**Background**

A supplier of ready-built axes to a large machine builder needs a NEMA 34 hybrid stepper motor. It drives a robot or machine-tool axis directly, without gearing or position feedback. The contract is renegotiated every year, so every bought part must be available from at least two makers.

The motor maker has a normal motor works: machining, grinding, presswork, winding, impregnation, moulding, soldering, painting and testing. Its regular suppliers cover castings, forgings, extrusions, sintered parts, magnets, rubber, electronics and standard hardware.

**Goals**

- 30,000 motors a year.
- Two phases, 200 full steps a turn.
- 3.8 N m holding torque with 5 A in both phases.
- Rotor inertia up to 1,050 g cm².
- Body up to 75 mm long behind the mounting face; mass up to 2 kg.
- 20,000 hours at 1,000 rpm with 220 N radial load at the middle of the key, together with 155 N pull or 65 N push along the shaft.

**Constraints**

- Flange: 86 mm square, four 6.5 mm holes on a 69.6 mm square, pilot 73.025 ±0.025 mm across and 2 mm high. The machine's plate may have a sharp-edged bore.
- M6 bolts with 10 mm heads go in from the motor's side.
- Shaft: 12.7 +0/-0.012 mm, standing out 31.75 mm, with a 3.175 mm square key 22 mm long; 13.665 to 14.097 mm over shaft and key.
- Only the lead exit and the earth lug may stand outside the 86 mm square, by up to 5 mm.
- Driver: bipolar chopper, 24 to 80 V DC, 5 A a phase. Four free leads, 300 mm long, which must survive a pull in handling.
- The frame must offer a place for an earth lug near the leads.
- Air from -20 to +50 °C; IP40.
- Insulation class B, 130 °C. The machine's mounting carries heat away at 1.3 K/W or better; the motor must hold 5 A in both phases at standstill on it.

The designer's answer:

## What the brief loads

The key's middle is 20.5 mm outside the mounting face. With bearing centres 8 and 54.9 mm behind that face, 220 N gives 220 × 75.4 / 46.9 = 354 N on the front bearing and 134 N on the rear.

Holding torque of 3.8 N m at a 24 mm bore radius is 158 N of tangential pull. Over two toothed cores 27 mm long in total (π × 48 × 27 = 4,070 mm²), the gap must give 0.039 N/mm². That is high, so the air gap rules the design.

## Two hundred steps from fifty teeth

An axially magnetised ring makes one rotor core north and the other south. Each core has 50 teeth, and the cores sit half a pitch apart. Two phases give 4 × 50 = 200 steps.

Eight poles stand 45° apart, or 6.25 tooth pitches, so each change of phase moves the rotor a quarter pitch. Six teeth fit on a pole and leave a 2.5 mm opening for the winding needle; a seventh would close it.

## Main choices

| Question | Taken | Other option | Why it loses |
|---|---|---|---|
| Body | Bare stack clamped between two end bells | 3 mm sleeve round the stack | Iron behind a pole falls from 4.8 mm at its thinnest to 1.8; an 8 mm pole needs 4 mm each way |
| Centring the bells | Spigots in the stator's honed bore | Rims over the stack's outside | The outside is stamped and painted; its scatter would add to an error that already nearly fills the gap |
| Air gap | 0.09 mm | 0.05 mm | The rotor can stand 0.077 mm off centre and would rub |
| Bearings | 6202, 15 × 35 × 11 | 6002, 15 × 32 × 9 | About 16,000 h under the combined load |
| Cores and magnet | Cores stop on a shaft collar, magnet round it | Cores pressed against the magnet | The press force would go through a brittle ring |

## Keeping 0.09 mm open

Lacquer of 0.003 mm on each face leaves 0.084 mm. The worst offsets are spigot fit 0.008, pocket position 0.010, the bearing's play in its pocket 0.0135, pocket growth when hot 0.013, bearing run-out 0.015, tooth run-out 0.005, stack squareness 0.002 and yield under load 0.010: 0.077 mm.

So each bell's spigot, mating face and bearing pocket are turned in one chucking, and the rotor teeth are ground between the shaft's centres after the cores are pressed on.

## Rotor

The cores are 47.82 mm across and 13.5 mm long, with a 3 mm NdFeB ring between them. The shaft is stainless 303: a magnetic shaft would short the magnet from core to core.

One rotor sheet serves both cores. A tongue in its bore runs in a keyway, and the two keyways are a quarter turn apart, which is 12.5 pitches. That sets the half-pitch offset.

Eight 6.8 mm holes in each core take off about 170 g cm². The cores, with the shaft inside them, then give about 800, the magnet 85, and shaft ends and bearing rings about 45: some 930 g cm². Without the holes the limit would be missed.

## Shaft loads and bearings

- **Pull:** the front bearing carries 155 N plus 90 N of preload. Equivalent load is 0.56 × 354 + 1.65 × 245 = 602 N. At a 7.65 kN rating, (7,650 / 602)³ = 2,050 million turns, or 34,000 h.
- **Push:** a wave washer behind the rear bearing presses the rotor forward with 90 N, so 65 N doesn't shift it. A harder push makes the washer solid after 0.28 mm; the rear core has 1.0 mm to the spigot, and 0.3 at the limits.
- **Bending:** where the 12.7 mm shaft meets its neck, 220 N × 18.6 mm / 201 mm³ = 20 N/mm². Tripled for the notch, that is 60, against a fatigue strength of some 200 for 303.
- **Key:** 3.8 N m / 6.35 mm = 598 N, about 19 N/mm² on the keyway's side, against a yield strength of 190.

## Winding and heat

Each pole carries 33 turns of 0.8 mm wire, 3.5 m long: 0.0172 × 3.5 / 0.503 = 0.12 Ω. Four in series make 0.48 Ω a phase, so both phases lose 2 × 25 × 0.48 = 24 W cold, and about 33 W hot.

The insulator's lip is 0.35 mm thinner, on the coil's side, than its 1.4 mm outer wall. At the full 1.4 mm it would overlap the inmost turn by 0.2 mm, and the coil can't sit further out: its last turn has only 0.04 mm left to the liner at the slot's outer wall.

Varnish fills the slots, for an estimated 6.6 K/W from coil to iron. In 50 °C air the copper reaches 50 + 33 × 1.3 + 4.2 × 6.6 = 121 °C. This leaves out the heat's way from the stack through the front bell, and what the body gives off to the air. With only 9 °C to spare, both must be worked out before release.

## Pieces at 30,000 a year

| Piece | Material | Process | What it asks of the shape |
|---|---|---|---|
| Front and rear bell | Aluminium A380 | Die-cast, turned, drilled; rear also tapped | Draft of 1.5° outside, 2.5° inside; 0.5 mm stock on turned faces |
| Stator sheets, 69 + 1 end sheet | Electrical steel M400-50A, 0.5 mm | Progressive die | Half-shear pegs; holes for them in the end sheet |
| Rotor sheets, 52 + 2 end sheets | Same | Progressive die | As above; end sheets chamfered to enter the bore |
| Shaft | Stainless steel 303 | Turned, knurled, milled, ground | Centres at both ends, reliefs at ground seats |
| Insulators, 2 | PA6-GF30 V0 | Injection-moulded | One shape for both ends, 0.6° draft |
| Coils, 8 | Copper | Needle-wound in place, varnished | Rounded caps under the wire |
| Joint board | FR4 | Etched, drilled | Flat edge beside the grommet |
| Insulating ring | PET | Die-cut | Flat, self-adhesive |
| Grommet | EPDM | Moulded | Passage formed by a drawn pin |

Bought to standards are the bearings, DIN 965 M4 × 55 screws and ANSI key. Magnet, wave washer, shims, terminal pins, cable tie, tape and leads are ordered by size.

## Clamping and mounting

Four M4 screws run from the front bell and reach 6.75 mm into tapped holes in the rear one. Their heads lie 0.75 mm below the mounting face. At their 45 mm radius, 3.8 N m is 84 N; with 1 kN in each screw and a friction of 0.15, the joint holds 600 N.

Corner notches with walls 29.5 mm from the axis clear the M6 heads by 0.3 mm if the bolts are central, but by 0.05 if one lies against the side of its 6.5 mm hole. The bells' tolerance can take more than that, so deeper notches must be worked out. The pilot's root is undercut 0.3 mm for a sharp-edged plate.

## Getting four leads out

Coil ends wrap round 16 pins in the rear insulator. The joint board drops over the pins and connects four coils in series for each phase.

The 2.2 mm leads leave through a grommet that slides into a slot in the rear bell and is trapped by the stack. A cable tie's head bears on the grommet's inner tab, to keep a pull off the solder; its grip on the leads is still unproven. A blind M3 hole beside the grommet takes the earth lug.

## Assembly and service

1. Stack, paint and hone the stator; fit insulators and pins; wind, solder and varnish; add the board with its leads already soldered, then tie and grommet.
2. Press one core to the collar, glue on the magnet, press on the other core, grind the teeth, then press on the bearings.
3. Put film, washer and a shim picked by gauging into the rear bell. Add stator, rotor and front bell, and tighten the screws.
4. Magnetise the closed motor, so that the rotor isn't pulled against the bore on its way in. Fit the key and tape it.

In the field the whole motor is exchanged by its four mounting bolts.

## Check against the brief

| Target | Verdict |
|---|---|
| 30,000 a year | Dies and moulds suit it; picking a shim for each motor needs a gauging station, and cycle times for winding, grinding and gauging are still to be worked out |
| 200 steps | Met |
| 3.8 N m | Missed, at 3.6, if the stack packs to only 97 % steel, which is usual for 0.5 mm sheet; otherwise estimated 3.9 cold, 3.8 warm, to be tested. Before release, rotor cores and stack must be made longer, within the 8 mm that the body has to spare: by estimate, cores of 15 mm in a 38 mm stack give 4.0, with 1,020 g cm² and 127 °C in the winding. Whether the longer coils, insulators, screws and leads fit is still to be worked out |
| Inertia | Met, about 930 g cm² of 1,050 |
| Length, mass | Met, 67 mm of 75 and about 1.78 kg of 2 |
| Loads and life | Met by calculation, 34,000 h for 20,000; grease life, with the frame at some 93 °C, to be worked out and tested |
| Flange, shaft, key | Met, except that the M6 heads may touch the body at the limits until the notches are deeper; 14 mm over the key, within 13.665 to 14.097; the flange is 86 mm at its back and 85.5 at the mounting face, through draft |
| Outside the square | Met, 1.5 mm at the grommet; the lug and its screw head must stay under 5 mm |
| Driver, leads, earth | 300 mm leads met; 24 V is enough for 5 A at standstill (5 × 0.48 = 2.4 V cold), but its heat is open, see below; M3 earth hole provided, for lugs up to 6 mm wide beside the grommet; lead pull and insulation to be tested |
| -20 to +50 °C, 130 °C winding | Not shown yet; 121 °C estimated, without the way from stack to mounting; to be tested once that is added |
| IP40 | To be tested; the shaft's 0.75 mm gap is backed by a bearing shield |
| Two sources | Met for the standard parts; for those ordered to size, second makers are still to be approved |

Weak spots:

- Only 0.007 mm of air gap is left at the limits. The 6202's own clearance, up to 0.018 mm across, isn't in that sum; how much of it the preload takes up under side load must be worked out before release. Bearings of clearance group C2 would halve it.
- Torque falls with speed, to about a third at 1,000 rpm on 48 V. Inductance and detent torque need measuring.
- On a poorer heat sink the driver must be set to 4 A.
- Holding torque falls short with usual packing of the sheets; the model still has the shorter rotor cores and stack.

design.py (build123d, millimetres) builds the pieces and their assembly, and ends with product, the parts list, where each made piece names the folder of its shop programs. Its other words: bodies: what moves as one, the first standing still; joins: how the copies of a body hold; joints: a tree, each at 0 in the pose drawn; flexible: thin and springy; cables: drawn only; order: each copy with the way it comes from, and how far; show: about six seconds of the product at work; stands: false if it is held, hung or bolted down; mounted: what a wall, door or bench holds; part_of: the larger machine; in_place: wound, tied or threaded where it sits; carries: the load of its use; yearly: how many are made in a year; spec: the ratings, loads, sizes and flows of such a product; drives: what moves each axis; tools: tool points with their payload; tolerances: datums, sizes and fits that matter, by piece. Part 1 of 2:

FILE: design.py
"""NEMA 34 two-phase hybrid stepper motor, single stack: 1.8 degrees a step, 3.8 N m at 5 A.

Every piece is built about the motor's axis, z toward the shaft's tip and y toward the leads.
"""
import math

from build123d import *


# NEMA 34 mounting face and 1/2 inch keyed shaft
FRAME = 86
FLANGE_T, FLANGE_R = 10, 7
MOUNT_PITCH, MOUNT_D = 69.6, 6.5
PILOT_D, PILOT_H = 73.025, 2
PILOT_RUN, PILOT_RUN_W = 0.3, 4  # the tool's run-out at the pilot's root, so that a plate with a sharp bore seats flat
SHAFT_D, SHAFT_OUT = 12.7, 31.75
KEY_W, KEY_L, OVER_KEY = 3.175, 22, 14  # 13.665 to 14.097 over shaft and key
KEYSEAT_W = 3.2  # in the middle of ANSI B17.1's 3.175 to 3.226

# Body
FRONT_L, STACK_L, REAR_L = 14, 35, 18
NOTCH_AT, LOBE_R = 29.5, 5
TIE_X, TIE_Y = NOTCH_AT - LOBE_R, FRAME / 2 - LOBE_R
DISH_D, SHAFT_HOLE_D = 66, 16.5
RECESS_W, RECESS_DEPTH = 10, 1.2
EDGE, CORNER_CHAMFER_D = 0.5, 114

# Blind M3 hole for an earth lug, beside the grommet
EARTH_D, EARTH_X, EARTH_AT = 3, -11, 9
EARTH_PITCH, EARTH_DRILL_D, EARTH_TAP_DEPTH, EARTH_DEPTH = 0.5, 2.5, 3.2, 4  # its thread and depth
EARTH_BOSS_W, EARTH_BOSS_Y = 6.4, 37.6

# Tie screws, DIN 965 M4 x 55
SCREW_D, SCREW_PITCH, HEAD_D, HEAD_PROUD = 4, 0.7, 7.5, 0.45
SCREW_L, THREAD_L = 55, 22
TIE_HOLE_D, TAP_DRILL_D, TAP_DEPTH, TAP_DRILL_DEPTH = 4.5, 3.3, 9.5, 12.5

# Bearings 6202-2Z, wave washer and shim
BEARING_BORE, BEARING_D, BEARING_W = 15, 35, 11
INNER_RING_D, SHIELD_D, BALL_D, BALL_CIRCLE, RING_GAP = 21.4, 29, 6, 25.2, 0.03
SEAT_D, POCKET_D, RELIEF_D = 15.005, 35.008, 28  # in the middle of k5 and H6
FRONT_POCKET_AT, FRONT_RELIEF = 2.5, 0.5
WAVE_OD, WAVE_ID, WAVE_T, WAVES = 34.6, 27.8, 0.46, 3
WAVE_FREE, WAVE_ROOM, WAVE_BITE = 3, 1.2, 0.15
SHIM_OD, SHIM_ID, SHIM_T = 34.8, 28, 0.8  # picked for each motor from 0.4 to 1.6

# Inside of the die-cast bells
STOCK = 0.5  # left on the faces that are turned
DRAFT_OUT, DRAFT_IN, CAST_R = 1.5, 2.5, 1
ROOM_FLATS, ROOM_CORNERS, ROOM_R = 81, 80, 4  # octagonal room for the coil heads
FRONT_WALL, REAR_WALL = 3.5, 2.5
SPIGOT_H, SPIGOT_RUN = 1.5, 0.5
LOBE_CORE_D, LOBE_CORE_DEPTH = 4.5, 9
LEAD_IN = 0.4

# Laminations
SHEET_T = 0.5
MARK_W, MARK_DEPTH = 3, 0.5  # witness notch in two sides of the stator sheet
POLES, POLE_TEETH, ROTOR_TEETH = 8, 6, 50
BORE_D, SHOE_D, SLOT_D = 48, 54, 77
AIR_GAP, LACQUER = 0.09, 0.003  # iron to iron, and the rust-proofing on each face
POLE_W, OPENING_W, SLOT_R = 8, 2.5, 0.8
GROOVE_W, GROOVE_DEPTH, GROOVE_FLANK = 1.8, 1.2, 15  # between the teeth of stator and rotor, which widen toward their roots
PEG_D, PEG_H, PEG_GRIP, STATOR_PEG_CIRCLE = 2, 0.25, 0.02, 78  # half-shear interlocks
CORE_BORE, CORE_L, TOOTH_LEAD = 20, 13.5, 0.3
TONGUE_W, TONGUE_AT = 3.05, 8.8  # the key that is punched in the core's bore
FIXTURE_D, FIXTURE_CIRCLE = 6.8, 33
MAGNET_OD, MAGNET_ID, MAGNET_T, GLUE_LINE = 45, 22.2, 3, 0.05

# Shaft
NECK_D, NECK_OUT = 13.5, 1.5
CENTRE_D, CENTRE_CONE_D = 1.6, 3
CENTRE_DEPTH, SEAT_AT = 3, 1.5
TAIL_OUT = 1  # past the rear bearing
SHOULDER_D, SHOULDER_L, SHOULDER_EDGE = 19.9, 2.9, 0.3  # it stops a bearing, and leads a core onto its seat
KNURL_D = 20.08  # over the crests, which are ground to size; the straight knurl is drawn plain
COLLAR_D, COLLAR_EDGE, CORE_KEY_FLOOR = 22, 0.2, 8.4
RELIEF_W, RELIEF_DEPTH = 1.3, 0.2
KEY_AT, TAPE_AT, TAPE_W, TAPE_T = 9.5, 12.5, 15, 0.2

# Insulators and coils
LINER_ROOT, LINER_PLAY, LINER_L = 1.35, 0.1, 17.3
CAP_T, CAP_R, LIP_H, LIP_T, PLASTIC_DRAFT = 1.2, 1, 6.5, 1.4, 0.6
LIP_RELIEF = 0.35  # off the inner lip's coil side, to clear the inmost turn
WINDOW_W, SILL_H = 18, 3  # where the coil ends pass through the outer wall
POST_D, POST_H, POST_FLOOR = 3.4, 4.2, 0.8
TERMINAL_D, TERMINAL_L, TERMINAL_GRIP, TERMINAL_X, TERMINAL_Y = 1.2, 8, 0.05, 35.2, 11.5
COPPER_D, WIRE_D, WIRE_PITCH = 0.8, 0.85, 0.87  # bare, over its enamel, and as wound
LAYERS, LAYER_TURNS, COIL_OUTER = 4, 8, 35.5
WRAP_QUARTERS = 6  # each coil end goes one and a half times round its terminal

# Joint board and insulating ring
BOARD_OD, BOARD_ID, BOARD_T, BOARD_FLAT = 78, 55, 1, 37
TERMINAL_HOLE_D, LEAD_HOLE_D, LEAD_CIRCLE = 1.6, 1.4, 68
FILM_OD, FILM_ID, FILM_T = 74, 53, 0.25

# Grommet and leads
GROMMET_W, GROMMET_L, GROMMET_T, GROMMET_SETBACK = 16, 17, 1.5, 0.5
MOUTH_D, MOUTH_AT, LEAD_D = 7, 11, 2.2
LEAD_SLOT_W, LEAD_SLOT_DRAFT = 11, 3
THROAT_D, TAB_W, TAB_T, GROMMET_SQUEEZE = 4.8, 14, 1.2, 0.1
STRAP_W, STRAP_T, LOCK_W, LOCK_H = 2.5, 1, 4.5, 3.8  # cable tie and its head

# Worked out from the sizes above
TOOTH_PITCH = 360 / ROTOR_TEETH
ROTOR_D = BORE_D - 2 * AIR_GAP
COLLAR_W = MAGNET_T + 2 * GLUE_LINE
ROTOR_L = 2 * CORE_L + COLLAR_W
FRONT_SHOULDER = FRONT_POCKET_AT + BEARING_W
COLLAR_AT = FRONT_SHOULDER + SHOULDER_L + CORE_L
REAR_SHOULDER = FRONT_SHOULDER + ROTOR_L + 2 * SHOULDER_L
REAR_AT = FRONT_L + STACK_L
REAR_BEARING_END = REAR_SHOULDER + BEARING_W
REAR_POCKET_DEPTH = REAR_BEARING_END + SHIM_T + WAVE_ROOM - REAR_AT
REAR_ROOM_DEPTH = REAR_L - REAR_WALL
SPIGOT_D = BORE_D  # a transition fit, 0.016 loose to 0.016 tight
KEY_FLOOR = OVER_KEY - SHAFT_D / 2 - KEY_W
STATOR_SHEETS, CORE_SHEETS = round(STACK_L / SHEET_T), round(CORE_L / SHEET_T)
TIES = [(TIE_X, TIE_Y), (-TIE_Y, TIE_X), (-TIE_X, -TIE_Y), (TIE_Y, -TIE_X)]
SPARE_LOBES = [(y, x) for x, y in TIES]
MOUNTS = [(x * MOUNT_PITCH / 2, y * MOUNT_PITCH / 2) for x, y in ((1, 1), (-1, 1), (-1, -1), (1, -1))]
POLE_ANGLES = [360 / POLES * k - 90 for k in range(POLES)]
SLOT_ANGLE = 180 / POLES
UPRIGHT = (Align.CENTER, Align.CENTER, Align.MIN)
LEAD_SLOTS = {"black": 2, "green": 1, "red": 5, "blue": 7}  # each lead is soldered over the open slot that follows this pole


def tan(degrees):
    return math.tan(math.radians(degrees))


def polar(radius, degrees):
    return radius * math.cos(math.radians(degrees)), radius * math.sin(math.radians(degrees))


def section(points):
    """A half section from (radius, z) points, to be revolved about z."""
    with BuildSketch(Plane.XZ) as half:
        Polygon(*points, align=None)
    return half.sketch


def drafted(sketch, z, to, angle):
    """A sketch at height z, extruded to another height with its walls leaning in by the draft angle."""
    way = (0, 0, 1 if to > z else -1)
    solids = []
    for face in sketch.faces():
        with BuildPart() as prism:
            extrude(Pos(0, 0, z) * face, abs(to - z), dir=way)
            draft(prism.faces().filter_by(Plane.XY, reverse=True), Plane((0, 0, z), z_dir=way), angle)
        solids += prism.solids()
    return solids


def body_outline():
    """The square with its corners notched for the heads of the mounting bolts."""
    with BuildSketch() as outline:
        Rectangle(FRAME, 2 * NOTCH_AT)
        Rectangle(2 * NOTCH_AT, FRAME)
        fillet(outline.vertices(), LOBE_R)
    return outline.sketch


# ---------------------------------------------------------------- bells

def room_outline():
    with BuildSketch() as room:
        Rectangle(ROOM_FLATS, ROOM_FLATS)
        Rectangle(ROOM_CORNERS, ROOM_CORNERS, rotation=45, mode=Mode.INTERSECT)
        fillet(room.vertices(), ROOM_R)
    return room.sketch


def coil_room(depth):
    """What the die's core leaves hollow in a bell, from the mating face (z = 0) down, round the bearing boss."""
    top = SPIGOT_H + STOCK
    with BuildPart() as room:
        add(drafted(room_outline(), STOCK, -depth, DRAFT_IN))
        boss_r = (SPIGOT_D + STOCK) / 2
        revolve(section([(0, top), (boss_r, top), (boss_r + (top + depth) * tan(DRAFT_IN), -depth), (0, -depth)]), Axis.Z, mode=Mode.SUBTRACT)
        fillet(room.edges().group_by(Axis.Z)[0], CAST_R)
    return room.part


def spigot_blank():
    """The bearing boss where it stands above the mating face, as cast."""
    boss_r = (SPIGOT_D + STOCK) / 2
    return section([(0, STOCK), (boss_r + SPIGOT_H * tan(DRAFT_IN), STOCK), (boss_r, STOCK + SPIGOT_H), (0, STOCK + SPIGOT_H)])


def cored_pocket(depth):
    """The bearing pocket as cast, with its stock."""
    top, mouth_r = SPIGOT_H + STOCK, (BEARING_D - STOCK) / 2
    with BuildPart() as pocket:
        with BuildSketch(Plane.XY.offset(top)):
            Circle(mouth_r)
        extrude(amount=STOCK - depth - top, taper=DRAFT_IN)
        fillet(pocket.edges().sort_by(Axis.Z)[0], CAST_R)
    return pocket.part


def pocket_relief(depth, to):
    """The cast hollow in a pocket's floor that clears the inner ring."""
    with BuildPart() as relief:
        with BuildSketch(Plane.XY.offset(STOCK - depth)):
            Circle(RELIEF_D / 2)
        extrude(amount=depth - STOCK - to, taper=4 * DRAFT_IN)
        fillet(relief.edges().sort_by(Axis.Z)[0], 0.6)
    return relief.part


def lobe_core(d):
    """The die's pin that keeps a corner lobe from being a lump."""
    r = d / 2
    return section([(0, STOCK), (r, STOCK), (r - (LOBE_CORE_DEPTH + STOCK) * tan(DRAFT_IN + 0.5), -LOBE_CORE_DEPTH), (0, -LOBE_CORE_DEPTH)])


def inner_turning(depth):
    """What one chucking takes off a bell: mating face, spigot (it centres in the stator's bore) and bearing pocket (6202)."""
    spigot_r, pocket_r, clear = SPIGOT_D / 2, POCKET_D / 2, SPIGOT_H + 2 * STOCK
    return section([(0, clear), (FRAME, clear), (FRAME, 0), (SHOE_D / 2, 0), (SHOE_D / 2, -SPIGOT_RUN), (spigot_r, -SPIGOT_RUN),
                    (spigot_r, SPIGOT_H - LEAD_IN), (spigot_r - LEAD_IN, SPIGOT_H), (pocket_r + LEAD_IN, SPIGOT_H),
                    (pocket_r, SPIGOT_H - LEAD_IN), (pocket_r, -depth), (0, -depth)])


FRONT_INSIDE = Pos(0, 0, -FRONT_L) * Rot(0, 180, 0)  # the front bell's mating face, z toward the stack


def front_bell_casting():
    """Origin on the mounting face. The die parts at the back of the flange."""
    pocket_depth = FRONT_L - FRONT_POCKET_AT
    with BuildPart() as casting:
        with BuildSketch(mode=Mode.PRIVATE) as flange:
            RectangleRounded(FRAME, FRAME, FLANGE_R)
        add(drafted(flange.sketch, -FLANGE_T, STOCK, DRAFT_OUT))
        add(drafted(body_outline(), -FLANGE_T, -FRONT_L - STOCK, DRAFT_OUT))
        rim_r, rim_top = PILOT_D / 2 + STOCK, PILOT_H + STOCK
        revolve(section([(0, STOCK), (rim_r + 0.2, STOCK), (rim_r, rim_top), (0, rim_top)]), Axis.Z)
        fillet(casting.faces().filter_by(Plane.XY).sort_by(Axis.Z)[-2].inner_wires()[0].edges(), CAST_R)
        with BuildPart(mode=Mode.SUBTRACT) as dish:
            with BuildSketch(Plane.XY.offset(rim_top)):
                Circle(DISH_D / 2)
            extrude(amount=-rim_top, taper=4 * DRAFT_IN)
            fillet(dish.edges().sort_by(Axis.Z)[0], CAST_R)
        # Screw recesses, open to the flange's edge
        with BuildSketch(mode=Mode.PRIVATE) as recesses:
            with PolarLocations(0, len(TIES)):
                with Locations((TIE_X, TIE_Y + RECESS_W / 2)):
                    SlotOverall(2 * RECESS_W, RECESS_W, rotation=90)
        add(drafted(recesses.sketch, STOCK, -RECESS_DEPTH, 3 * DRAFT_IN), mode=Mode.SUBTRACT)
        # Inside
        add(FRONT_INSIDE * coil_room(FRONT_L - FRONT_WALL), mode=Mode.SUBTRACT)
        revolve(FRONT_INSIDE * spigot_blank(), Axis.Z)
        add(FRONT_INSIDE * cored_pocket(pocket_depth), mode=Mode.SUBTRACT)
        for x, y in TIES + SPARE_LOBES:
            pin = Pos(x, y) * FRONT_INSIDE * lobe_core(LOBE_CORE_D if (x, y) in SPARE_LOBES else SCREW_D)
            revolve(pin, Axis((x, y, 0), (0, 0, 1)), mode=Mode.SUBTRACT)
        add(FRONT_INSIDE * pocket_relief(pocket_depth, pocket_depth + FRONT_RELIEF), mode=Mode.SUBTRACT)
        # Cored leads for the shaft hole and the mounting holes
        with Locations((0, 0, FRONT_RELIEF - FRONT_POCKET_AT)):
            Cone(SHAFT_HOLE_D / 2 - STOCK, SHAFT_HOLE_D / 2 - STOCK / 2, FRONT_POCKET_AT - FRONT_RELIEF, align=UPRIGHT, mode=Mode.SUBTRACT)
        with Locations(*[(x, y, -FLANGE_T) for x, y in MOUNTS]):
            Cone(MOUNT_D / 2 - 1.6 * STOCK, MOUNT_D / 2 - STOCK / 2, FLANGE_T + STOCK, align=UPRIGHT, mode=Mode.SUBTRACT)
    return casting.part


def make_front_bell():
    pilot_r, corner_r, clear = PILOT_D / 2, CORNER_CHAMFER_D / 2, PILOT_H + 2 * STOCK
    with BuildPart() as bell:
        add(front_bell_casting())
        # NEMA 34 mounting face and pilot; the same cut undercuts the pilot's root and breaks the flange's corners
        revolve(section([(0, clear), (corner_r + 3, clear), (corner_r + 3, -3), (corner_r, 0),
                         (pilot_r + PILOT_RUN_W, 0), (pilot_r + EDGE, -PILOT_RUN), (pilot_r, -PILOT_RUN),
                         (pilot_r, PILOT_H - EDGE), (pilot_r - EDGE, PILOT_H), (0, PILOT_H)]), Axis.Z, mode=Mode.SUBTRACT)
        revolve(FRONT_INSIDE * inner_turning(FRONT_L - FRONT_POCKET_AT), Axis.Z, mode=Mode.SUBTRACT)
        Hole(SHAFT_HOLE_D / 2)
        with Locations(*MOUNTS):
            CounterSinkHole(MOUNT_D / 2, MOUNT_D / 2 + EDGE, counter_sink_angle=90)
        with Locations(*[(x, y, -RECESS_DEPTH) for x, y in TIES]):
            CounterSinkHole(TIE_HOLE_D / 2, HEAD_D / 2, counter_sink_angle=90)
    return bell.part


def lead_slot(grow=0):
    """The slot for the grommet, seen from above: open toward the stack (y = 0), closed at the room's floor."""
    mouth = LEAD_SLOT_W / 2 + grow
    floor = mouth - REAR_ROOM_DEPTH * tan(LEAD_SLOT_DRAFT)
    over = mouth + STOCK * tan(LEAD_SLOT_DRAFT)
    with BuildSketch() as slot:
        Polygon((-over, STOCK), (-floor, -REAR_ROOM_DEPTH), (floor, -REAR_ROOM_DEPTH), (over, STOCK), align=None)
        fillet(slot.vertices().group_by(Axis.Y)[0], CAST_R)
    return slot.sketch


def rear_bell_casting():
    """Origin on the mating face, where the die parts."""
    with BuildPart() as casting:
        add(drafted(body_outline(), STOCK, -REAR_L, DRAFT_OUT))
        fillet(casting.edges().group_by(Axis.Z)[0], EDGE)
        add(coil_room(REAR_ROOM_DEPTH), mode=Mode.SUBTRACT)
        revolve(spigot_blank(), Axis.Z)
        # Rib behind the earth hole, which keeps it blind
        with BuildSketch(mode=Mode.PRIVATE) as rib:
            with Locations((EARTH_X, EARTH_BOSS_Y)):
                RectangleRounded(EARTH_BOSS_W, FRAME / 2 - CAST_R - EARTH_BOSS_Y, CAST_R, align=(Align.CENTER, Align.MIN))
        add(drafted(rib.sketch, -REAR_ROOM_DEPTH, EARTH_D - EARTH_AT, DRAFT_IN))
        add(cored_pocket(REAR_POCKET_DEPTH), mode=Mode.SUBTRACT)
        add(pocket_relief(REAR_POCKET_DEPTH, REAR_ROOM_DEPTH), mode=Mode.SUBTRACT)
        extrude(Plane.XZ.offset(2 - ROOM_FLATS / 2) * lead_slot(), FRAME - ROOM_FLATS + 2, dir=(0, 1, 0), mode=Mode.SUBTRACT)
        for x, y in SPARE_LOBES:
            revolve(Pos(x, y) * lobe_core(LOBE_CORE_D), Axis((x, y, 0), (0, 0, 1)), mode=Mode.SUBTRACT)
    return casting.part


EARTH_FACE = FRAME / 2 - (EARTH_AT + STOCK) * tan(DRAFT_OUT)


def make_rear_bell():
    with BuildPart() as bell:
        add(rear_bell_casting())
        revolve(inner_turning(REAR_POCKET_DEPTH), Axis.Z, mode=Mode.SUBTRACT)
        with Locations(*TIES):
            CounterSinkHole(SCREW_D / 2, SCREW_D / 2 + LEAD_IN, TAP_DEPTH, counter_sink_angle=90)
            Hole(TAP_DRILL_D / 2, TAP_DRILL_DEPTH)
        tap_r, drill_r, mouth_r = EARTH_D / 2, EARTH_DRILL_D / 2, EARTH_D / 2 + EARTH_PITCH / 2
        earth = Plane((EARTH_X, EARTH_FACE, -EARTH_AT), z_dir=(0, 1, 0))
        revolve(earth * section([(0, EDGE), (mouth_r + EDGE, EDGE), (tap_r, tap_r - mouth_r), (tap_r, -EARTH_TAP_DEPTH), (drill_r, -EARTH_TAP_DEPTH),
                                 (drill_r, -EARTH_DEPTH), (0, -EARTH_DEPTH)]), Axis(earth.origin, earth.z_dir), mode=Mode.SUBTRACT)
    return bell.part


# ---------------------------------------------------------------- laminations

def winding_slots(inset=0):
    """The eight slots between the poles."""
    with BuildSketch() as slots:
        Circle(SLOT_D / 2 - inset)
        Circle(SHOE_D / 2 + inset, mode=Mode.SUBTRACT)
        with PolarLocations((SLOT_D + SHOE_D) / 4, POLES):
            Rectangle(SLOT_D - SHOE_D, POLE_W + 2 * inset, mode=Mode.SUBTRACT)
        fillet(slots.vertices(), max(SLOT_R - inset, 0.3))
    return slots.sketch


def stator_groove():
    """The gap between two teeth of a pole."""
    root, mouth = BORE_D / 2 + GROOVE_DEPTH, BORE_D / 2 - GROOVE_DEPTH
    lean = GROOVE_DEPTH * tan(GROOVE_FLANK)
    with BuildSketch() as groove:
        Polygon((mouth, -lean - GROOVE_W / 2), (root, lean - GROOVE_W / 2), (root, GROOVE_W / 2 - lean), (mouth, lean + GROOVE_W / 2), align=None)
    return groove.sketch


def rotor_groove():
    """The gap between two teeth of the rotor."""
    root, rim = ROTOR_D / 2 - GROOVE_DEPTH, ROTOR_D / 2 + GROOVE_DEPTH
    lean = GROOVE_DEPTH * tan(GROOVE_FLANK)
    with BuildSketch() as groove:
        Polygon((root, lean - GROOVE_W / 2), (rim, -lean - GROOVE_W / 2), (rim, lean + GROOVE_W / 2), (root, GROOVE_W / 2 - lean), align=None)
    return groove.sketch


GROOVE_ANGLES = [pole + TOOTH_PITCH * (k - (POLE_TEETH - 2) / 2) for pole in POLE_ANGLES for k in range(POLE_TEETH - 1)]
STATOR_PEGS = [polar(STATOR_PEG_CIRCLE / 2, pole) for pole in POLE_ANGLES]
FIXTURE_HOLES = [polar(FIXTURE_CIRCLE / 2, 22.5 + 45 * k) for k in range(8)]
ROTOR_PEGS = [polar(FIXTURE_CIRCLE / 2, 45 + 90 * k) for k in range(4)]


def stator_rim():
    """The sheet's outside."""
    with BuildSketch() as rim:
        add(body_outline())
        with PolarLocations(FRAME / 2, 2):
            Rectangle(2 * MARK_DEPTH, MARK_W, mode=Mode.SUBTRACT)
    return rim.sketch


def stator_face():
    with BuildSketch() as face:
        add(stator_rim())
        add(winding_slots(), mode=Mode.SUBTRACT)
        Circle(BORE_D / 2, mode=Mode.SUBTRACT)
        with PolarLocations((BORE_D + SHOE_D) / 4, POLES, SLOT_ANGLE):
            Rectangle(SHOE_D - BORE_D, OPENING_W, mode=Mode.SUBTRACT)
        with Locations(*[Rot(0, 0, angle) for angle in GROOVE_ANGLES]):
            add(stator_groove(), mode=Mode.SUBTRACT)
        with Locations(*TIES, *SPARE_LOBES):
            Circle(TIE_HOLE_D / 2, mode=Mode.SUBTRACT)
    return face.sketch


def core_bore():
    """The bore with its tongue, which lies in line with a tooth."""
    with BuildSketch() as bore:
        Circle(CORE_BORE / 2)
        with Locations((TONGUE_AT, 0)):
            Rectangle(CORE_BORE / 2, TONGUE_W, align=(Align.MIN, Align.CENTER), mode=Mode.SUBTRACT)
    return bore.sketch


def rotor_face():
    """One sheet serves both cores. Their keyways are a quarter turn apart, which is twelve and a half teeth, and the sheet is the same either way up."""
    with BuildSketch() as face:
        Circle(ROTOR_D / 2)
        with PolarLocations(0, ROTOR_TEETH, TOOTH_PITCH / 2):
            add(rotor_groove(), mode=Mode.SUBTRACT)
        add(core_bore(), mode=Mode.SUBTRACT)
        with Locations(*FIXTURE_HOLES):
            Circle(FIXTURE_D / 2, mode=Mode.SUBTRACT)
    return face.sketch


def lamination(face, pegs, last):
    """A sheet whose half-shear pegs press into the pits of the next. The last of a stack has holes in their place."""
    with BuildPart() as sheet:
        extrude(face, SHEET_T, dir=(0, 0, 1))
        with Locations(*pegs):
            Cylinder(PEG_D / 2, SHEET_T if last else PEG_H, align=UPRIGHT, mode=Mode.SUBTRACT)
        if not last:
            with Locations(*[(x, y, SHEET_T) for x, y in pegs]):
                Cylinder((PEG_D + PEG_GRIP) / 2, PEG_H, align=UPRIGHT)
    return sheet.part


def make_stator_sheet():
    return lamination(stator_face(), STATOR_PEGS, last=False)


def make_stator_end_sheet():
    return lamination(stator_face(), STATOR_PEGS, last=True)


def make_rotor_sheet():
    return lamination(rotor_face(), ROTOR_PEGS, last=False)


def make_rotor_end_sheet():
    """The outer sheet of each core. Its teeth are chamfered, to lead the rotor into the stator's bore."""
    r = ROTOR_D / 2
    with BuildPart() as sheet:
        add(lamination(rotor_face(), ROTOR_PEGS, last=True))
        revolve(section([(r - TOOTH_LEAD, SHEET_T), (r + TOOTH_LEAD, SHEET_T), (r + TOOTH_LEAD, SHEET_T - 2 * TOOTH_LEAD)]), Axis.Z, mode=Mode.SUBTRACT)
    return sheet.part


# ---------------------------------------------------------------- rotor

SHAFT_END = REAR_BEARING_END + TAIL_OUT
CORE_SEATS = [(-COLLAR_AT, 1, 90), (-COLLAR_AT - COLLAR_W, -1, 0)]  # the collar's face, the way outward, and the bearing of the keyway


def core_seat():
    """(radius, distance from the collar) from a bearing's seat to the collar: relief, shoulder, knurl, relief, and the face that stops the core."""
    seat_r, shoulder_r, knurl_r, collar_r, shoulder = SEAT_D / 2, SHOULDER_D / 2, KNURL_D / 2, COLLAR_D / 2, CORE_L + SHOULDER_L
    return [(seat_r, shoulder + RELIEF_W), (seat_r - RELIEF_DEPTH, shoulder + RELIEF_W), (seat_r - RELIEF_DEPTH, shoulder),
            (shoulder_r - SHOULDER_EDGE, shoulder), (shoulder_r, shoulder - SHOULDER_EDGE), (shoulder_r, CORE_L + EDGE), (knurl_r, CORE_L),
            (knurl_r, RELIEF_W), (knurl_r - RELIEF_DEPTH, RELIEF_W), (knurl_r - RELIEF_DEPTH, 0), (collar_r - COLLAR_EDGE, 0), (collar_r, -COLLAR_EDGE)]


def shaft_outline():
    """(radius, z) from the tip to the tail; z = 0 is the mounting face."""
    out_r, neck_r, seat_r = SHAFT_D / 2, NECK_D / 2, SEAT_D / 2
    front, rear = ([(r, face + way * out) for r, out in core_seat()] for face, way, _ in CORE_SEATS)
    return [(out_r - EDGE, SHAFT_OUT), (out_r, SHAFT_OUT - EDGE), (out_r, NECK_OUT + neck_r - out_r), (neck_r, NECK_OUT),
            (neck_r, seat_r - neck_r - SEAT_AT), (seat_r, -SEAT_AT), *front, *rear[::-1], (seat_r, EDGE - SHAFT_END), (seat_r - EDGE, -SHAFT_END)]


def make_shaft():
    """The collar stops both cores, so the magnet that lies round it takes no press force and touches no knurl."""
    with BuildPart() as shaft:
        revolve(section([(0, SHAFT_OUT), *shaft_outline(), (0, -SHAFT_END)]), Axis.Z)
        with Locations(Pos(0, 0, SHAFT_OUT), Pos(0, 0, -SHAFT_END) * Rot(180, 0, 0)):
            CounterSinkHole(CENTRE_D / 2, CENTRE_CONE_D / 2, CENTRE_DEPTH, counter_sink_angle=60)
        # Keyway for a 1/8 inch square key (ANSI B17.1), open at the tip
        with BuildSketch(Plane.ZX.offset(KEY_FLOOR)):
            with Locations((KEY_AT + KEY_L, 0)):
                SlotOverall(2 * KEY_L, KEYSEAT_W)
        extrude(amount=KEY_W, mode=Mode.SUBTRACT)
        # Keyways for the cores' tongues, flared at the shoulders; their round ends run out in the collar
        for face, way, bearing in CORE_SEATS:
            with BuildSketch(Plane((*polar(CORE_KEY_FLOOR, bearing), face), x_dir=(0, 0, way), z_dir=(*polar(1, bearing), 0))):
                SlotCenterPoint(((CORE_L + SHOULDER_L) / 2, 0), (0, 0), KEY_W)
                with Locations((CORE_L + SHOULDER_L, 0)):
                    RegularPolygon(KEY_W / 2 + LEAD_IN, 4)
            extrude(amount=KEY_W, mode=Mode.SUBTRACT)
    return shaft.part


def make_key():
    with BuildPart() as key:
        with BuildSketch(Plane.ZX):
            SlotOverall(KEY_L, KEY_W)
        extrude(amount=KEY_W)
        chamfer(key.edges().group_by(Axis.Y)[-1], 0.2)
    return key.part


def make_key_tape():
    """One turn of tape, taut from the shaft over the key."""
    def wrap(grow):
        r, corner = SHAFT_D / 2 + grow, Vector(KEY_W / 2 + grow / 2, KEY_FLOOR + KEY_W + grow)
        leaves = math.degrees(math.atan2(corner.Y, corner.X) - math.acos(r / corner.length))
        x, y = polar(r, leaves)
        with BuildSketch() as outline:
            with BuildLine():
                Polyline((x, y), corner, (-corner.X, corner.Y), (-x, y))
                ThreePointArc((-x, y), (0, -r), (x, y))
            make_face()
        return outline.sketch

    with BuildPart() as tape:
        extrude(wrap(TAPE_T) - wrap(0), TAPE_W, dir=(0, 0, 1))
    return tape.part


def ring(outer_d, inner_d, length, edge=0):
    with BuildPart() as piece:
        with BuildSketch():
            Circle(outer_d / 2)
            Circle(inner_d / 2, mode=Mode.SUBTRACT)
        extrude(amount=length)
        if edge:
            chamfer(piece.edges().filter_by(GeomType.CIRCLE), edge)
    return piece.part


def make_magnet_ring():
    return ring(MAGNET_OD, MAGNET_ID, MAGNET_T, 0.2)


def make_shim():
    return ring(SHIM_OD, SHIM_ID, SHIM_T)


def make_bearing_inner_ring():
    with BuildPart() as inner:
        add(ring(INNER_RING_D, BEARING_BORE, BEARING_W, EDGE))
        with Locations((0, 0, BEARING_W / 2)):
            Torus(BALL_CIRCLE / 2, BALL_D / 2 + RING_GAP, mode=Mode.SUBTRACT)
    return inner.part


def make_bearing_outer_ring():
    """With both shields, and the row of balls as one ring in the inner ring's groove"""
    with BuildPart() as outer:
        add(ring(BEARING_D, INNER_RING_D + 0.2, BEARING_W))
        chamfer(outer.edges().filter_by(GeomType.CIRCLE).group_by(SortBy.RADIUS)[-1], EDGE)
        with Locations((0, 0, 0), (0, 0, BEARING_W)):
            Cylinder(SHIELD_D / 2, 0.6, mode=Mode.SUBTRACT)
        with Locations((0, 0, BEARING_W / 2)):
            Torus(BALL_CIRCLE / 2, BALL_D / 2)
    return outer.part


def make_wave_washer():
    """As fitted. It presses with 90 N, more than the 65 N that may push on the shaft; pushed in 0.28 at most it is solid, before the rotor meets the rear spigot.
    Its ends overlap; drawn as a closed ring"""
    swing = (WAVE_ROOM - WAVE_T) / 2 + WAVE_BITE
    rims = [Edge.make_spline([Vector(*polar(d / 2, a), (WAVE_ROOM - WAVE_T) / 2 + swing * math.cos(math.radians(WAVES * a))) for a in range(0, 360, 10)], periodic=True, parameters=list(range(37)))
            for d in (WAVE_ID, WAVE_OD)]
    with BuildPart() as washer:
        extrude(Face.make_surface_from_curves(*rims), WAVE_T, dir=(0, 0, 1))
    return washer.part


# ---------------------------------------------------------------- winding

def needle_ways():
    """The openings toward the bore through which the coils are wound."""
    with BuildSketch() as ways:
        with PolarLocations(SHOE_D / 2, POLES, SLOT_ANGLE):
            Rectangle(SHOE_D - BORE_D, OPENING_W + 2 * LINER_PLAY)
    return ways.sketch


def liners():
    """Section of the eight slot liners at their roots."""
    with BuildSketch() as walls:
        add(winding_slots(LINER_PLAY))
        add(winding_slots(LINER_ROOT), mode=Mode.SUBTRACT)
        add(needle_ways(), mode=Mode.SUBTRACT)
    return walls.sketch


def terminal(pole, side):
    """Where the start (side 1) or the finish (side -1) of a pole's coil is tied off."""
    point = Vector(TERMINAL_X, side * TERMINAL_Y).rotate(Axis.Z, POLE_ANGLES[pole])
    return point.X, point.Y


TERMINALS = [terminal(pole, side) for pole in range(POLES) for side in (1, -1)]
CAP_W = POLE_W + 2 * LINER_ROOT


def make_insulator():
    """z = 0 lies on the stack, and the mould parts there. One shape serves both ends."""
    lip_r, wall_r = SHOE_D / 2 + LINER_ROOT, SLOT_D / 2 - LINER_ROOT
    lean = LIP_H * tan(PLASTIC_DRAFT)
    with BuildPart() as insulator:
        # Lips that keep the coils on the poles, and the outer wall
        for a, b in ((lip_r - LIP_T, lip_r - LIP_RELIEF), (wall_r, wall_r + LIP_T)):
            revolve(section([(a, 0), (b, 0), (b - lean, LIP_H), (a + lean, LIP_H)]), Axis.Z)
        add(drafted(needle_ways(), 0, LIP_H, -PLASTIC_DRAFT), mode=Mode.SUBTRACT)
        with BuildSketch(mode=Mode.PRIVATE) as windows:
            with PolarLocations(wall_r, POLES, SLOT_ANGLE):
                Rectangle(4 * LIP_T, WINDOW_W)
        add(drafted(windows.sketch, SILL_H, LIP_H, -PLASTIC_DRAFT), mode=Mode.SUBTRACT)
        # Caps over the poles, rounded for the wire
        with BuildPart(mode=Mode.PRIVATE) as cap:
            with Locations((lip_r - LIP_T, 0, 0)):
                Box(wall_r - lip_r + LIP_T + 2, CAP_W, CAP_T, align=(Align.MIN, Align.CENTER, Align.MIN))
            fillet(cap.edges().filter_by(Axis.X).group_by(Axis.Z)[-1], CAP_R)
        with BuildPart() as caps:
            with PolarLocations(0, POLES):
                add(cap.part)
            add(ring(2 * wall_r + LIP_T, 2 * lip_r - LIP_T, CAP_T), mode=Mode.INTERSECT)
        # Slot liners, tapering to their tips
        add(drafted(liners(), 0, -LINER_L, PLASTIC_DRAFT))
        # Posts for the terminals, which only the rear insulator gets
        with Locations(*TERMINALS):
            Cone(POST_D / 2, POST_D / 2 - POST_H * tan(PLASTIC_DRAFT), POST_H, align=UPRIGHT)
        with Locations(*[(x, y, POST_FLOOR) for x, y in TERMINALS]):
            Cylinder((TERMINAL_D - TERMINAL_GRIP) / 2, POST_H - POST_FLOOR, align=UPRIGHT, mode=Mode.SUBTRACT)
    return insulator.part


def make_terminal_pin():
    """Its tapered tip finds the board's hole. The knurl on its foot is drawn plain"""
    with BuildPart() as pin:
        Cylinder(TERMINAL_D / 2, TERMINAL_L, align=UPRIGHT)
        chamfer(pin.edges().filter_by(GeomType.CIRCLE), TERMINAL_D / 4)
    return pin.part


WRAP_R, END_BEND = (TERMINAL_D + WIRE_D) / 2, CAP_R + WIRE_D / 2
END_X, END_Z = TERMINAL_X + WRAP_R, STACK_L / 2 + POST_H + WIRE_D / 2  # a coil end on its way to the terminal


def coil_runs():
    """The straight runs of one coil in winding order, as (distance from the motor's axis, layer):
    down one slot, across the front, up the other slot, across the rear, and so on, in and out along the pole."""
    per_layer = 4 * LAYER_TURNS
    runs = [(END_X, 0)]
    for n in range(1, LAYERS * per_layer + 3):
        inward = per_layer - abs((n - 1) % (2 * per_layer) - per_layer) if n <= LAYERS * per_layer + 1 else -1
        runs.append((COIL_OUTER - inward * WIRE_PITCH / 4, min(max(n - 2, 0) // per_layer, LAYERS - 1)))
    return runs


def coil_end(side, leg):
    """From the leg of the winding at y = leg out to the terminal and round it, as (from, to, heading)."""
    pin, arm = Vector(TERMINAL_X, side * TERMINAL_Y, END_Z), Vector(WRAP_R, 0)
    runs = [(Vector(END_X, leg + side * END_BEND, END_Z), pin + arm, Vector(0, side))]
    for k in range(1, WRAP_QUARTERS + 1):
        point = pin + arm.rotate(Axis.Z, side * 90 * k) + Vector(0, 0, k * WIRE_PITCH / 4)
        runs.append((point, point, Vector(0, side).rotate(Axis.Z, side * 90 * k)))
    return runs


def coil_straights():
    """The wire from terminal to terminal, as straight runs (from, to, heading) with a quarter turn between them; z = 0 is the middle of the stack."""
    runs, top = coil_runs(), END_Z - END_BEND
    radius = lambda n: END_BEND + runs[n][1] * WIRE_PITCH
    offset_of = lambda n: (1 if n % 4 in (0, 3) else -1) * ((CAP_W / 2 if n % 2 == 0 else STACK_L / 2 + CAP_T) - CAP_R + radius(n))
    straights = []
    for n, (x, _) in enumerate(runs):
        heading = -1 if n % 4 < 2 else 1
        start = offset_of(n - 1) + heading * radius(n - 1) if n else top
        end = offset_of(n + 1) - heading * radius(n) if n + 1 < len(runs) else top
        a, b = (Vector(x, offset_of(n), v) if n % 2 == 0 else Vector(x, v, offset_of(n)) for v in (start, end))
        straights.append((a, b, (b - a).normalized()))
    return [(b, a, -way) for a, b, way in coil_end(1, offset_of(0))[::-1]] + straights + coil_end(-1, offset_of(len(runs) - 1))


def make_coil():
    """33 turns, 3.5 m of class 180 enamelled wire, wound in place over both insulators and varnished: 0.12 ohm, and four make a phase."""
    straights = coil_straights()
    with BuildPart() as coil:
        with BuildLine() as way:
            for (_, b, before), (c, d, after) in zip(straights, straights[1:]):
                handle = (c - b).dot(before) * 4 / 3 * tan(90 / 4)
                Bezier(b, b + before * handle, c - after * handle, c)
                if c != d:
                    Line(c, d)
        with BuildSketch(Plane(straights[0][0], z_dir=straights[0][2])):
            Circle(WIRE_D / 2)
        sweep(path=way.wire())
    return coil.part


def lead_bearing(colour):
    return POLE_ANGLES[LEAD_SLOTS[colour]] + SLOT_ANGLE


def lead_pad(colour):
    return polar(LEAD_CIRCLE / 2, lead_bearing(colour))


def make_joint_board():
    """Its flat faces the grommet and clears the earth hole's rib."""
    with BuildPart() as board:
        with BuildSketch():
            Circle(BOARD_OD / 2)
            Circle(BOARD_ID / 2, mode=Mode.SUBTRACT)
            with Locations((0, BOARD_FLAT)):
                Rectangle(BOARD_OD, BOARD_OD, align=(Align.CENTER, Align.MIN), mode=Mode.SUBTRACT)
            with Locations(*TERMINALS):
                Circle(TERMINAL_HOLE_D / 2, mode=Mode.SUBTRACT)
            with Locations(*[lead_pad(colour) for colour in LEAD_SLOTS]):
                Circle(LEAD_HOLE_D / 2, mode=Mode.SUBTRACT)
        extrude(amount=BOARD_T)
    return board.part


def make_insulating_ring():
    return ring(FILM_OD, FILM_ID, FILM_T)


GROMMET_NECK = (FRAME - ROOM_FLATS) / 2 + GROMMET_SQUEEZE
TAB_AT = FRAME / 2 - GROMMET_NECK - TAB_T - (MOUTH_AT + LOCK_W / 2) * tan(DRAFT_OUT)  # the tab's inner face, where the cable tie bears


def grommet_passage():
    """It narrows until it grips the four leads."""
    with BuildPart() as passage:
        revolve(section([(0, GROMMET_T), (MOUTH_D / 2, GROMMET_T), (MOUTH_D / 2 - 0.1, 0), (THROAT_D / 2, -GROMMET_NECK),
                         (THROAT_D / 2, -GROMMET_NECK - TAB_T), (0, -GROMMET_NECK - TAB_T)]), Axis.Z)
    return Pos(0, -MOUTH_AT) * passage.part


def make_grommet():
    """z = 0 lies on the rear bell's top, and y = 0 against the stack."""
    with BuildPart() as grommet:
        with BuildSketch():
            with Locations((0, -GROMMET_SETBACK - GROMMET_L / 2)):
                RectangleRounded(GROMMET_W, GROMMET_L, 1)
        extrude(amount=GROMMET_T)
        fillet(grommet.edges().group_by(Axis.Z)[-1], 0.4)
        # Neck in the slot, and the tab behind the wall
        with BuildSketch():
            add(lead_slot(GROMMET_SQUEEZE))
            Rectangle(GROMMET_W, 2 * STOCK, align=(Align.CENTER, Align.MIN), mode=Mode.SUBTRACT)
        extrude(amount=-GROMMET_NECK)
        with BuildSketch(Plane.XY.offset(-GROMMET_NECK)):
            with Locations((0, -(REAR_ROOM_DEPTH - CAST_R) / 2)):
                RectangleRounded(TAB_W, REAR_ROOM_DEPTH - CAST_R, 1)
        extrude(amount=-TAB_T)
        add(grommet_passage(), mode=Mode.SUBTRACT)
    return grommet.part


def make_cable_tie():
    """Drawn tight round the four leads and cut off. Its head bears on the grommet's tab and takes a pull off the solder joints."""
    with BuildPart() as tie:
        with BuildSketch():
            RectangleRounded(2 * (LEAD_D + STRAP_T), 2 * (LEAD_D + STRAP_T), LEAD_D / 2 + STRAP_T)
            RectangleRounded(2 * LEAD_D, 2 * LEAD_D, LEAD_D / 2, mode=Mode.SUBTRACT)
        extrude(amount=STRAP_W / 2, both=True)
        with BuildSketch():
            with Locations((LEAD_D + LOCK_H / 2, 0)):
                RectangleRounded(LOCK_H, LOCK_W, 0.5)
        extrude(amount=LOCK_W / 2, both=True)
    return tie.part


def make_tie_screw():
    """Origin in the middle of the head's top."""
    r, cone_end = SCREW_D / 2, HEAD_PROUD + (HEAD_D - SCREW_D) / 2
    with BuildPart() as screw:
        revolve(section([(0, 0), (HEAD_D / 2 - 0.1, 0), (HEAD_D / 2, -0.1), (HEAD_D / 2, -HEAD_PROUD), (r, -cone_end), (r, 0.4 - SCREW_L), (r - 0.4, -SCREW_L), (0, -SCREW_L)]), Axis.Z)
        with BuildPart(mode=Mode.SUBTRACT):
            # Cross recess, Phillips 2
            with BuildSketch():
                Rectangle(HEAD_D, 0.9)
                Rectangle(0.9, HEAD_D)
                Rectangle(1.7, 1.7, rotation=45)
            extrude(amount=-2.4)
            revolve(section([(0, 0), (2.2, 0), (0.7, -2.4), (0, -2.4)]), Axis.Z, mode=Mode.INTERSECT)
    return screw.part


# ---------------------------------------------------------------- places

MOTOR = Location(Plane((0, 0, FRAME / 2), x_dir=(0, 1, 0), z_dir=(1, 0, 0)))  # the mounting face; the motor lies on its side
REAR = MOTOR * Pos(0, 0, -REAR_AT) * Rot(0, 180, 0)  # the stack's rear face, z toward the rear


def behind(depth, turn=0):
    """A place on the axis, so far behind the mounting face."""
    return MOTOR * Pos(0, 0, -depth) * Rot(0, 0, turn)

if __name__ == "__main__":
    stator_sheet, rotor_sheet, rotor_end_sheet = make_stator_sheet(), make_rotor_sheet(), make_rotor_end_sheet()
    insulator, coil, pin, screw = make_insulator(), make_coil(), make_terminal_pin(), make_tie_screw()
    inner_ring, outer_ring = make_bearing_inner_ring(), make_bearing_outer_ring()
    cores = [MOTOR * Location(Plane((0, 0, face), x_dir=(*polar(1, bearing), 0), z_dir=(0, 0, way))) for face, way, bearing in CORE_SEATS]
    bearings = [FRONT_SHOULDER, REAR_BEARING_END]
    assembly = Compound(children=[
        MOTOR * make_front_bell(),  # Front bell-1
        behind(REAR_AT) * make_rear_bell(),  # Rear bell-1
        *[behind(REAR_AT - n * SHEET_T, 90 * n) * stator_sheet for n in range(STATOR_SHEETS - 1)],  # Stator sheet
        behind(FRONT_L + SHEET_T, 90) * make_stator_end_sheet(),  # Stator end sheet-1
        *[place * insulator for place in (behind(FRONT_L), REAR)],  # Insulator
        *[REAR * Pos(x, y, POST_FLOOR) * pin for x, y in TERMINALS],  # Terminal pin
        *[REAR * Pos(0, 0, -STACK_L / 2) * Rot(0, 0, angle) * coil for angle in POLE_ANGLES],  # Coil
        REAR * Pos(0, 0, LIP_H) * make_joint_board(),  # Joint board-1
        behind(REAR_AT + REAR_ROOM_DEPTH) * make_insulating_ring(),  # Insulating ring-1
        behind(REAR_AT) * Pos(0, FRAME / 2) * Rot(-90 - DRAFT_OUT, 0, 180) * make_grommet(),  # Grommet-1
        REAR * Pos(0, TAB_AT - LOCK_W / 2, MOUTH_AT) * Rot(-90, 0, 0) * make_cable_tie(),  # Cable tie-1
        MOTOR * make_shaft(),  # Shaft-1
        *[core * Pos(0, 0, n * SHEET_T) * rotor_sheet for core in cores for n in range(CORE_SHEETS - 1)],  # Rotor sheet
        *[core * Pos(0, 0, CORE_L - SHEET_T) * rotor_end_sheet for core in cores],  # Rotor end sheet
        behind(COLLAR_AT + GLUE_LINE + MAGNET_T) * make_magnet_ring(),  # Magnet ring-1
        *[behind(at) * inner_ring for at in bearings],  # Bearing inner ring
        *[behind(at) * outer_ring for at in bearings],  # Bearing outer ring
        behind(REAR_BEARING_END + SHIM_T) * make_shim(),  # Shim-1
        behind(REAR_BEARING_END + SHIM_T + WAVE_ROOM) * make_wave_washer(),  # Wave washer-1
        *[behind(RECESS_DEPTH - HEAD_PROUD) * Pos(x, y) * screw for x, y in TIES],  # Tie screw
        MOTOR * Pos(0, KEY_FLOOR, KEY_AT + KEY_L / 2) * make_key(),  # Key-1
        MOTOR * Pos(0, 0, TAPE_AT) * make_key_tape(),  # Key tape-1
    ])


KNOT = {
    "black": [
        (-69, -0.5, 95.5), (-75.5, 1.5, 96), (-84.5, 2, 93), (-93.5, -0.5, 93.5), (-100.5, -6.5, 95), (-108, -10, 95.5), (-116, -12, 93),
        (-123.5, -15, 87.5), (-125, -20.5, 81), (-122, -24.5, 74.5), (-117.5, -30, 67.5), (-111, -31, 61), (-103, -29, 57.5), (-94, -26, 57.5),
        (-85.5, -22, 60), (-80, -18, 65.5), (-77, -15, 74), (-76.5, -12.5, 83), (-78.5, -10, 92), (-83.5, -8, 98.5), (-93, -7, 100.5),
        (-103, -5.5, 96.5), (-109, -9.5, 91), (-113.5, -16.5, 88), (-120.5, -22.5, 85.5), (-126.5, -24.5, 78), (-125, -22.5, 69), (-117.5, -20.5, 65),
        (-107.5, -22, 66), (-96.5, -25, 67), (-87.5, -27, 65.5), (-79, -29, 63.5),
    ],
    "green": [
        (-64.5, -1, 97), (-73.5, -1, 98), (-81.5, -1, 94), (-90.5, -1, 91), (-98.5, -5, 92), (-105, -9.5, 93), (-113.5, -12.5, 91.5),
        (-120, -14.5, 87), (-124, -18, 80), (-121.5, -22.5, 72), (-116, -27, 66.5), (-109, -27, 60.5), (-101, -24.5, 58), (-92, -22, 59.5),
        (-84, -18, 63), (-78.5, -14, 68.5), (-73.5, -12.5, 76.5), (-71.5, -10.5, 84.5), (-74, -9, 93.5), (-80.5, -7, 99), (-90, -3, 98.5),
        (-99, -2.5, 95.5), (-105.5, -8, 91), (-108.5, -15.5, 89), (-114, -23, 87.5), (-122.5, -26, 81.5), (-124, -24.5, 71.5), (-117.5, -24, 65),
        (-107.5, -26.5, 63.5), (-97.5, -31, 62.5), (-89.5, -33, 59), (-81.5, -34, 56),
    ],
    "red": [
        (-67.5, 2.5, 95.5), (-75, 4, 97.5), (-84, 1.5, 96), (-90.5, -4, 96), (-97, -9.5, 97.5), (-106, -12.5, 96), (-113.5, -14.5, 93.5),
        (-120.5, -17.5, 88), (-122, -22, 80.5), (-118, -27, 74), (-112.5, -31, 68), (-105.5, -31, 62.5), (-97, -28, 60), (-88.5, -24.5, 61.5),
        (-80, -23, 67), (-74.5, -19.5, 73.5), (-71, -15, 81), (-69, -11.5, 89), (-70.5, -8, 97.5), (-77.5, -5, 103), (-86.5, -5, 102.5),
        (-94.5, -5, 98), (-100, -9.5, 92.5), (-107.5, -14, 86.5), (-112, -21.5, 84), (-118.5, -27.5, 80), (-122, -29, 70.5), (-117, -26, 62.5),
        (-108, -24.5, 61), (-97.5, -28, 62.5), (-88, -30.5, 60), (-79.5, -32.5, 57.5),
    ],
    "blue": [
        (-63.5, 2, 97), (-72.5, 1.5, 100), (-81, -1, 97), (-88, -4.5, 94), (-96, -9.5, 95), (-104.5, -12.5, 93.5), (-112, -14.5, 91.5),
        (-119, -17, 85.5), (-120, -21, 78.5), (-116, -25.5, 71.5), (-110.5, -29, 64.5), (-103, -27.5, 60), (-93.5, -24, 61.5), (-85, -21.5, 64.5),
        (-77, -19, 69.5), (-72, -14.5, 75.5), (-69, -11, 82.5), (-71, -8, 91.5), (-77, -5.5, 98.5), (-84.5, -3, 101), (-94, -2, 101),
        (-103.5, -3.5, 98.5), (-110.5, -6.5, 92.5), (-113, -12.5, 87), (-116, -21, 84), (-121.5, -26.5, 78.5), (-123.5, -26.5, 69), (-118, -23, 62),
        (-109, -21.5, 61), (-97.5, -25.5, 63), (-88.5, -28.5, 62.5), (-79, -31, 61),
    ],
}
LEAD_PLACES = {"black": (1, 1), "green": (1, -1), "red": (-1, 1), "blue": (-1, -1)}  # in the grommet: toward which side, and at the rear or the front
LEAD_BEND, LEAD_RISE, LEAD_LANE, STRIPPED, STRANDS_D = 8, 3 * LEAD_D, 30.5, 5, 1.2


def through(points):
    """Places and directions along a cable."""
    chords = [b - a for a, b in zip(points, points[1:])]
    ahead = [(a / a.length ** 2 + b / b.length ** 2).normalized() for a, b in zip(chords[:1] + chords, chords + chords[-1:])]
    return [["stator", [round(v, 2) for v in point], [round(v, 3) for v in way]] for point, way in zip(points, ahead)]


def lead(colour):
    """Up from its hole in the joint board, round the back of the board, out through cable tie and grommet, and into the knot."""
    side, level = LEAD_PLACES[colour]
    height, tied = MOUTH_AT + level * LEAD_D / 2, TAB_AT - (LOCK_W + STRAP_W) / 2
    sweep_angle = side * (90 - lead_bearing(colour)) % 360
    pad, ahead = Vector(*lead_pad(colour), LIP_H + BOARD_T), Vector(polar(1, lead_bearing(colour) + side * 110))
    inside = [pad + ahead * (LEAD_RISE - x) + Vector(0, 0, z) for x, z in (polar(LEAD_RISE, a) for a in range(0, 101, 10))]
    inside += [Vector(*polar(LEAD_LANE, 90 - side * angle), height) for angle in range(round(sweep_angle) - 38, 28, -15)]
    inside += [Vector(side * (LEAD_D / 2 + LEAD_BEND - x), tied - y, height) for x, y in (polar(LEAD_BEND, a) for a in range(90, -1, -15))]
    inside.append(Vector(side * LEAD_D / 2, TAB_AT, height))
    inside += [Vector(side * LEAD_D / 2, FRAME / 2 + y, height + LEAD_BEND - x) for x, y in (polar(LEAD_BEND, a) for a in (0, 25))]
    return through([(REAR * Pos(point)).position for point in inside] + [Vector(point) for point in KNOT[colour]])


def tinned_end(colour):
    before, end = (Vector(point) for point in KNOT[colour][-2:])
    return through([end, end + (end - before).normalized() * STRIPPED])


def copies(name, count):
    return [f"{name}-{n + 1}" for n in range(count)]


STACK = copies("Stator sheet", STATOR_SHEETS - 1) + ["Stator end sheet-1"]
ROTOR_SHEETS = copies("Rotor sheet", 2 * (CORE_SHEETS - 1))
FRONT_CORE = ROTOR_SHEETS[:CORE_SHEETS - 1] + ["Rotor end sheet-1"]
REAR_CORE = ROTOR_SHEETS[CORE_SHEETS - 1:] + ["Rotor end sheet-2"]
OVER_RELIEF = math.ceil(RELIEF_W / SHEET_T)  # the sheets next to the collar, which hold by their interlocks
COILS, PINS, SCREWS = copies("Coil", POLES), copies("Terminal pin", len(TERMINALS)), copies("Tie screw", len(TIES))
FRONT, BACK, UP = [1, 0, 0], [-1, 0, 0], [0, 0, 1]
BEARING = "BEARING 6202"  # with two shields, 6202-2Z
STEEL = "electrical steel M400-50A"
KEY_MIDDLE = [KEY_AT + KEY_L / 2, 0, FRAME / 2]
BEARING_SEATS = [[SEAT_D / 2, 0, BEARING_W / 2 - end] for end in (FRONT_SHOULDER, REAR_BEARING_END)]
POCKET_FLOOR_R, SPIGOT_FACE_R = (RELIEF_D + POCKET_D) / 4, (POCKET_D + SPIGOT_D) / 4
SHOULDER_FACE_R, COLLAR_FACE_R = (SEAT_D + SHOULDER_D) / 4, (KNURL_D + COLLAR_D) / 4
LEAD_FINISHES = {"black": "black plastic", "green": "#6fbf8f plastic", "red": "#c8384a plastic", "blue": "#5f9bdc plastic"}


def stacked(sheets, way):
    return [{"put": sheets[:1]}] + [{"put": [sheet], "from": way, "travel": 2} for sheet in sheets[1:]]


product = {
    "name": "NEMA 34 hybrid stepper motor",
    "yearly": 30000,
    "pieces": {
        "Front bell": {"folder": "front_bell", "material": "aluminium A380", "finish": "aluminium"},
        "Rear bell": {"folder": "rear_bell", "material": "aluminium A380", "finish": "aluminium",
                      "threads": [{"male": False, "d": SCREW_D, "pitch": SCREW_PITCH, "from": [x, y, 0], "to": [x, y, -TAP_DEPTH]} for x, y in TIES]
                      + [{"male": False, "d": EARTH_D, "pitch": EARTH_PITCH, "from": [EARTH_X, EARTH_FACE, -EARTH_AT], "to": [EARTH_X, EARTH_FACE - EARTH_TAP_DEPTH, -EARTH_AT]}]},
        "Stator sheet": {"folder": "stator_sheet", "material": STEEL, "finish": "black paint"},
        "Stator end sheet": {"folder": "stator_end_sheet", "material": STEEL, "finish": "black paint"},
        "Rotor sheet": {"folder": "rotor_sheet", "material": STEEL, "finish": "steel"},
        "Rotor end sheet": {"folder": "rotor_end_sheet", "material": STEEL, "finish": "steel"},
        "Shaft": {"folder": "shaft", "material": "stainless steel 303", "finish": "stainless steel"},
        "Insulator": {"folder": "insulator", "material": "PA6-GF30 V0", "finish": "white plastic"},
        "Coil": {"folder": "coil", "material": "copper", "finish": "copper", "flexible": True},
        "Joint board": {"folder": "joint_board", "material": "FR4", "finish": "green plastic"},
        "Insulating ring": {"folder": "insulating_ring", "material": "PET", "finish": "white plastic"},
        "Grommet": {"folder": "grommet", "material": "rubber EPDM", "finish": "black rubber"},
        "Terminal pin": {"bought": f"knurled terminal pin {TERMINAL_D} x {TERMINAL_L}, tinned brass", "material": "brass C260", "finish": "tin", "grams": 0.08},
        "Magnet ring": {"bought": f"NdFeB ring magnet N42SH {MAGNET_OD} x {MAGNET_ID} x {MAGNET_T}, bore +0.1/0, thickness 0/-0.05, oriented along its axis, supplied unmagnetised",
                        "material": "NdFeB", "finish": "nickel", "grams": 27},
        "Bearing inner ring": {"bought": BEARING, "grams": 12},
        "Bearing outer ring": {"bought": BEARING, "grams": 33},
        "Wave washer": {"bought": f"wave washer for a {BEARING_D} mm bore, {WAVE_OD} x {WAVE_ID} x {WAVE_T}, {WAVES} waves, overlapping ends, {WAVE_FREE} high when free, 90 N at {WAVE_ROOM}, solid at {2 * WAVE_T}",
                        "material": "spring steel", "finish": "blackened steel", "flexible": True, "grams": 1.2},
        "Shim": {"bought": f"bearing shim ring {SHIM_ID} x {SHIM_OD} x {SHIM_T}, from a set in steps of 0.1", "material": "steel", "finish": "steel", "grams": 2.1},
        "Tie screw": {"bought": "countersunk cross-recessed screw DIN 965 M4x55, 8.8, zinc plated, thread lock", "material": "steel", "finish": "zinc steel", "grams": 5.6,
                      "threads": [{"male": True, "d": SCREW_D, "pitch": SCREW_PITCH, "from": [0, 0, THREAD_L - SCREW_L], "to": [0, 0, -SCREW_L]}]},
        "Cable tie": {"bought": "cable tie 2.5 x 100, heat-stabilised nylon", "material": "PA6", "finish": "black plastic", "flexible": True, "grams": 0.12},  # PA66
        "Key": {"bought": "parallel key 3.175 x 3.175 x 22, round ends, ANSI B17.1", "material": "steel C45", "finish": "blackened steel", "grams": 1.7},
        "Key tape": {"bought": "self-adhesive PVC tape, 15 wide", "material": "PVC", "finish": "black plastic", "flexible": True, "grams": 0.2},
    },
    "bodies": {
        "stator": ["Front bell-1", "Rear bell-1"],
        "rotor": ["Shaft-1", *REAR_CORE, *FRONT_CORE, "Magnet ring-1", *copies("Bearing inner ring", 2), "Key-1", "Key tape-1"],
    },
    # The joint board lies on the rear insulator, soldered to the sixteen terminal pins that are pressed into it.
    # Insulating ring and key tape are self-adhesive. The interlock pegs are 0.02 tight; the die's programme gives peg and pit one size
    "joins": [
        *[[a, b, "press"] for sheets in (STACK, REAR_CORE, FRONT_CORE) for a, b in zip(sheets, sheets[1:])],
        *[[sheet, "Shaft-1", "press"] for sheet in REAR_CORE[OVER_RELIEF:] + FRONT_CORE[OVER_RELIEF:]],
        ["Magnet ring-1", REAR_CORE[0], "glue"], ["Magnet ring-1", FRONT_CORE[0], "glue"],
        *[[inner, "Shaft-1", "press"] for inner in copies("Bearing inner ring", 2)],
        ["Key tape-1", "Shaft-1", "glue"], ["Key tape-1", "Key-1", "glue"],
        *[[pin, "Insulator-2", "press"] for pin in PINS],
        *[[COILS[n // 2], pin, "solder"] for n, pin in enumerate(PINS)],
        *[[pin, "Joint board-1", "solder"] for pin in PINS],
        ["Insulating ring-1", "Rear bell-1", "glue"],
    ],
    "joints": [{"name": "shaft", "type": "hinge", "on": "stator", "moves": "rotor", "at": [0, 0, FRAME / 2], "axis": FRONT}],
    # 200 steps a turn: 50 teeth, two phases. The speed is the 1000 rpm of the load ratings.
    # Rated and peak are the holding torque with 5 A in both phases; about a third of it is left at that speed on 48 V
    "drives": [{"joint": "shaft", "by": ["Coil-1", "Magnet ring-1"], "rated": 3.8, "peak": 3.8, "speed": 6000, "brake": False}],
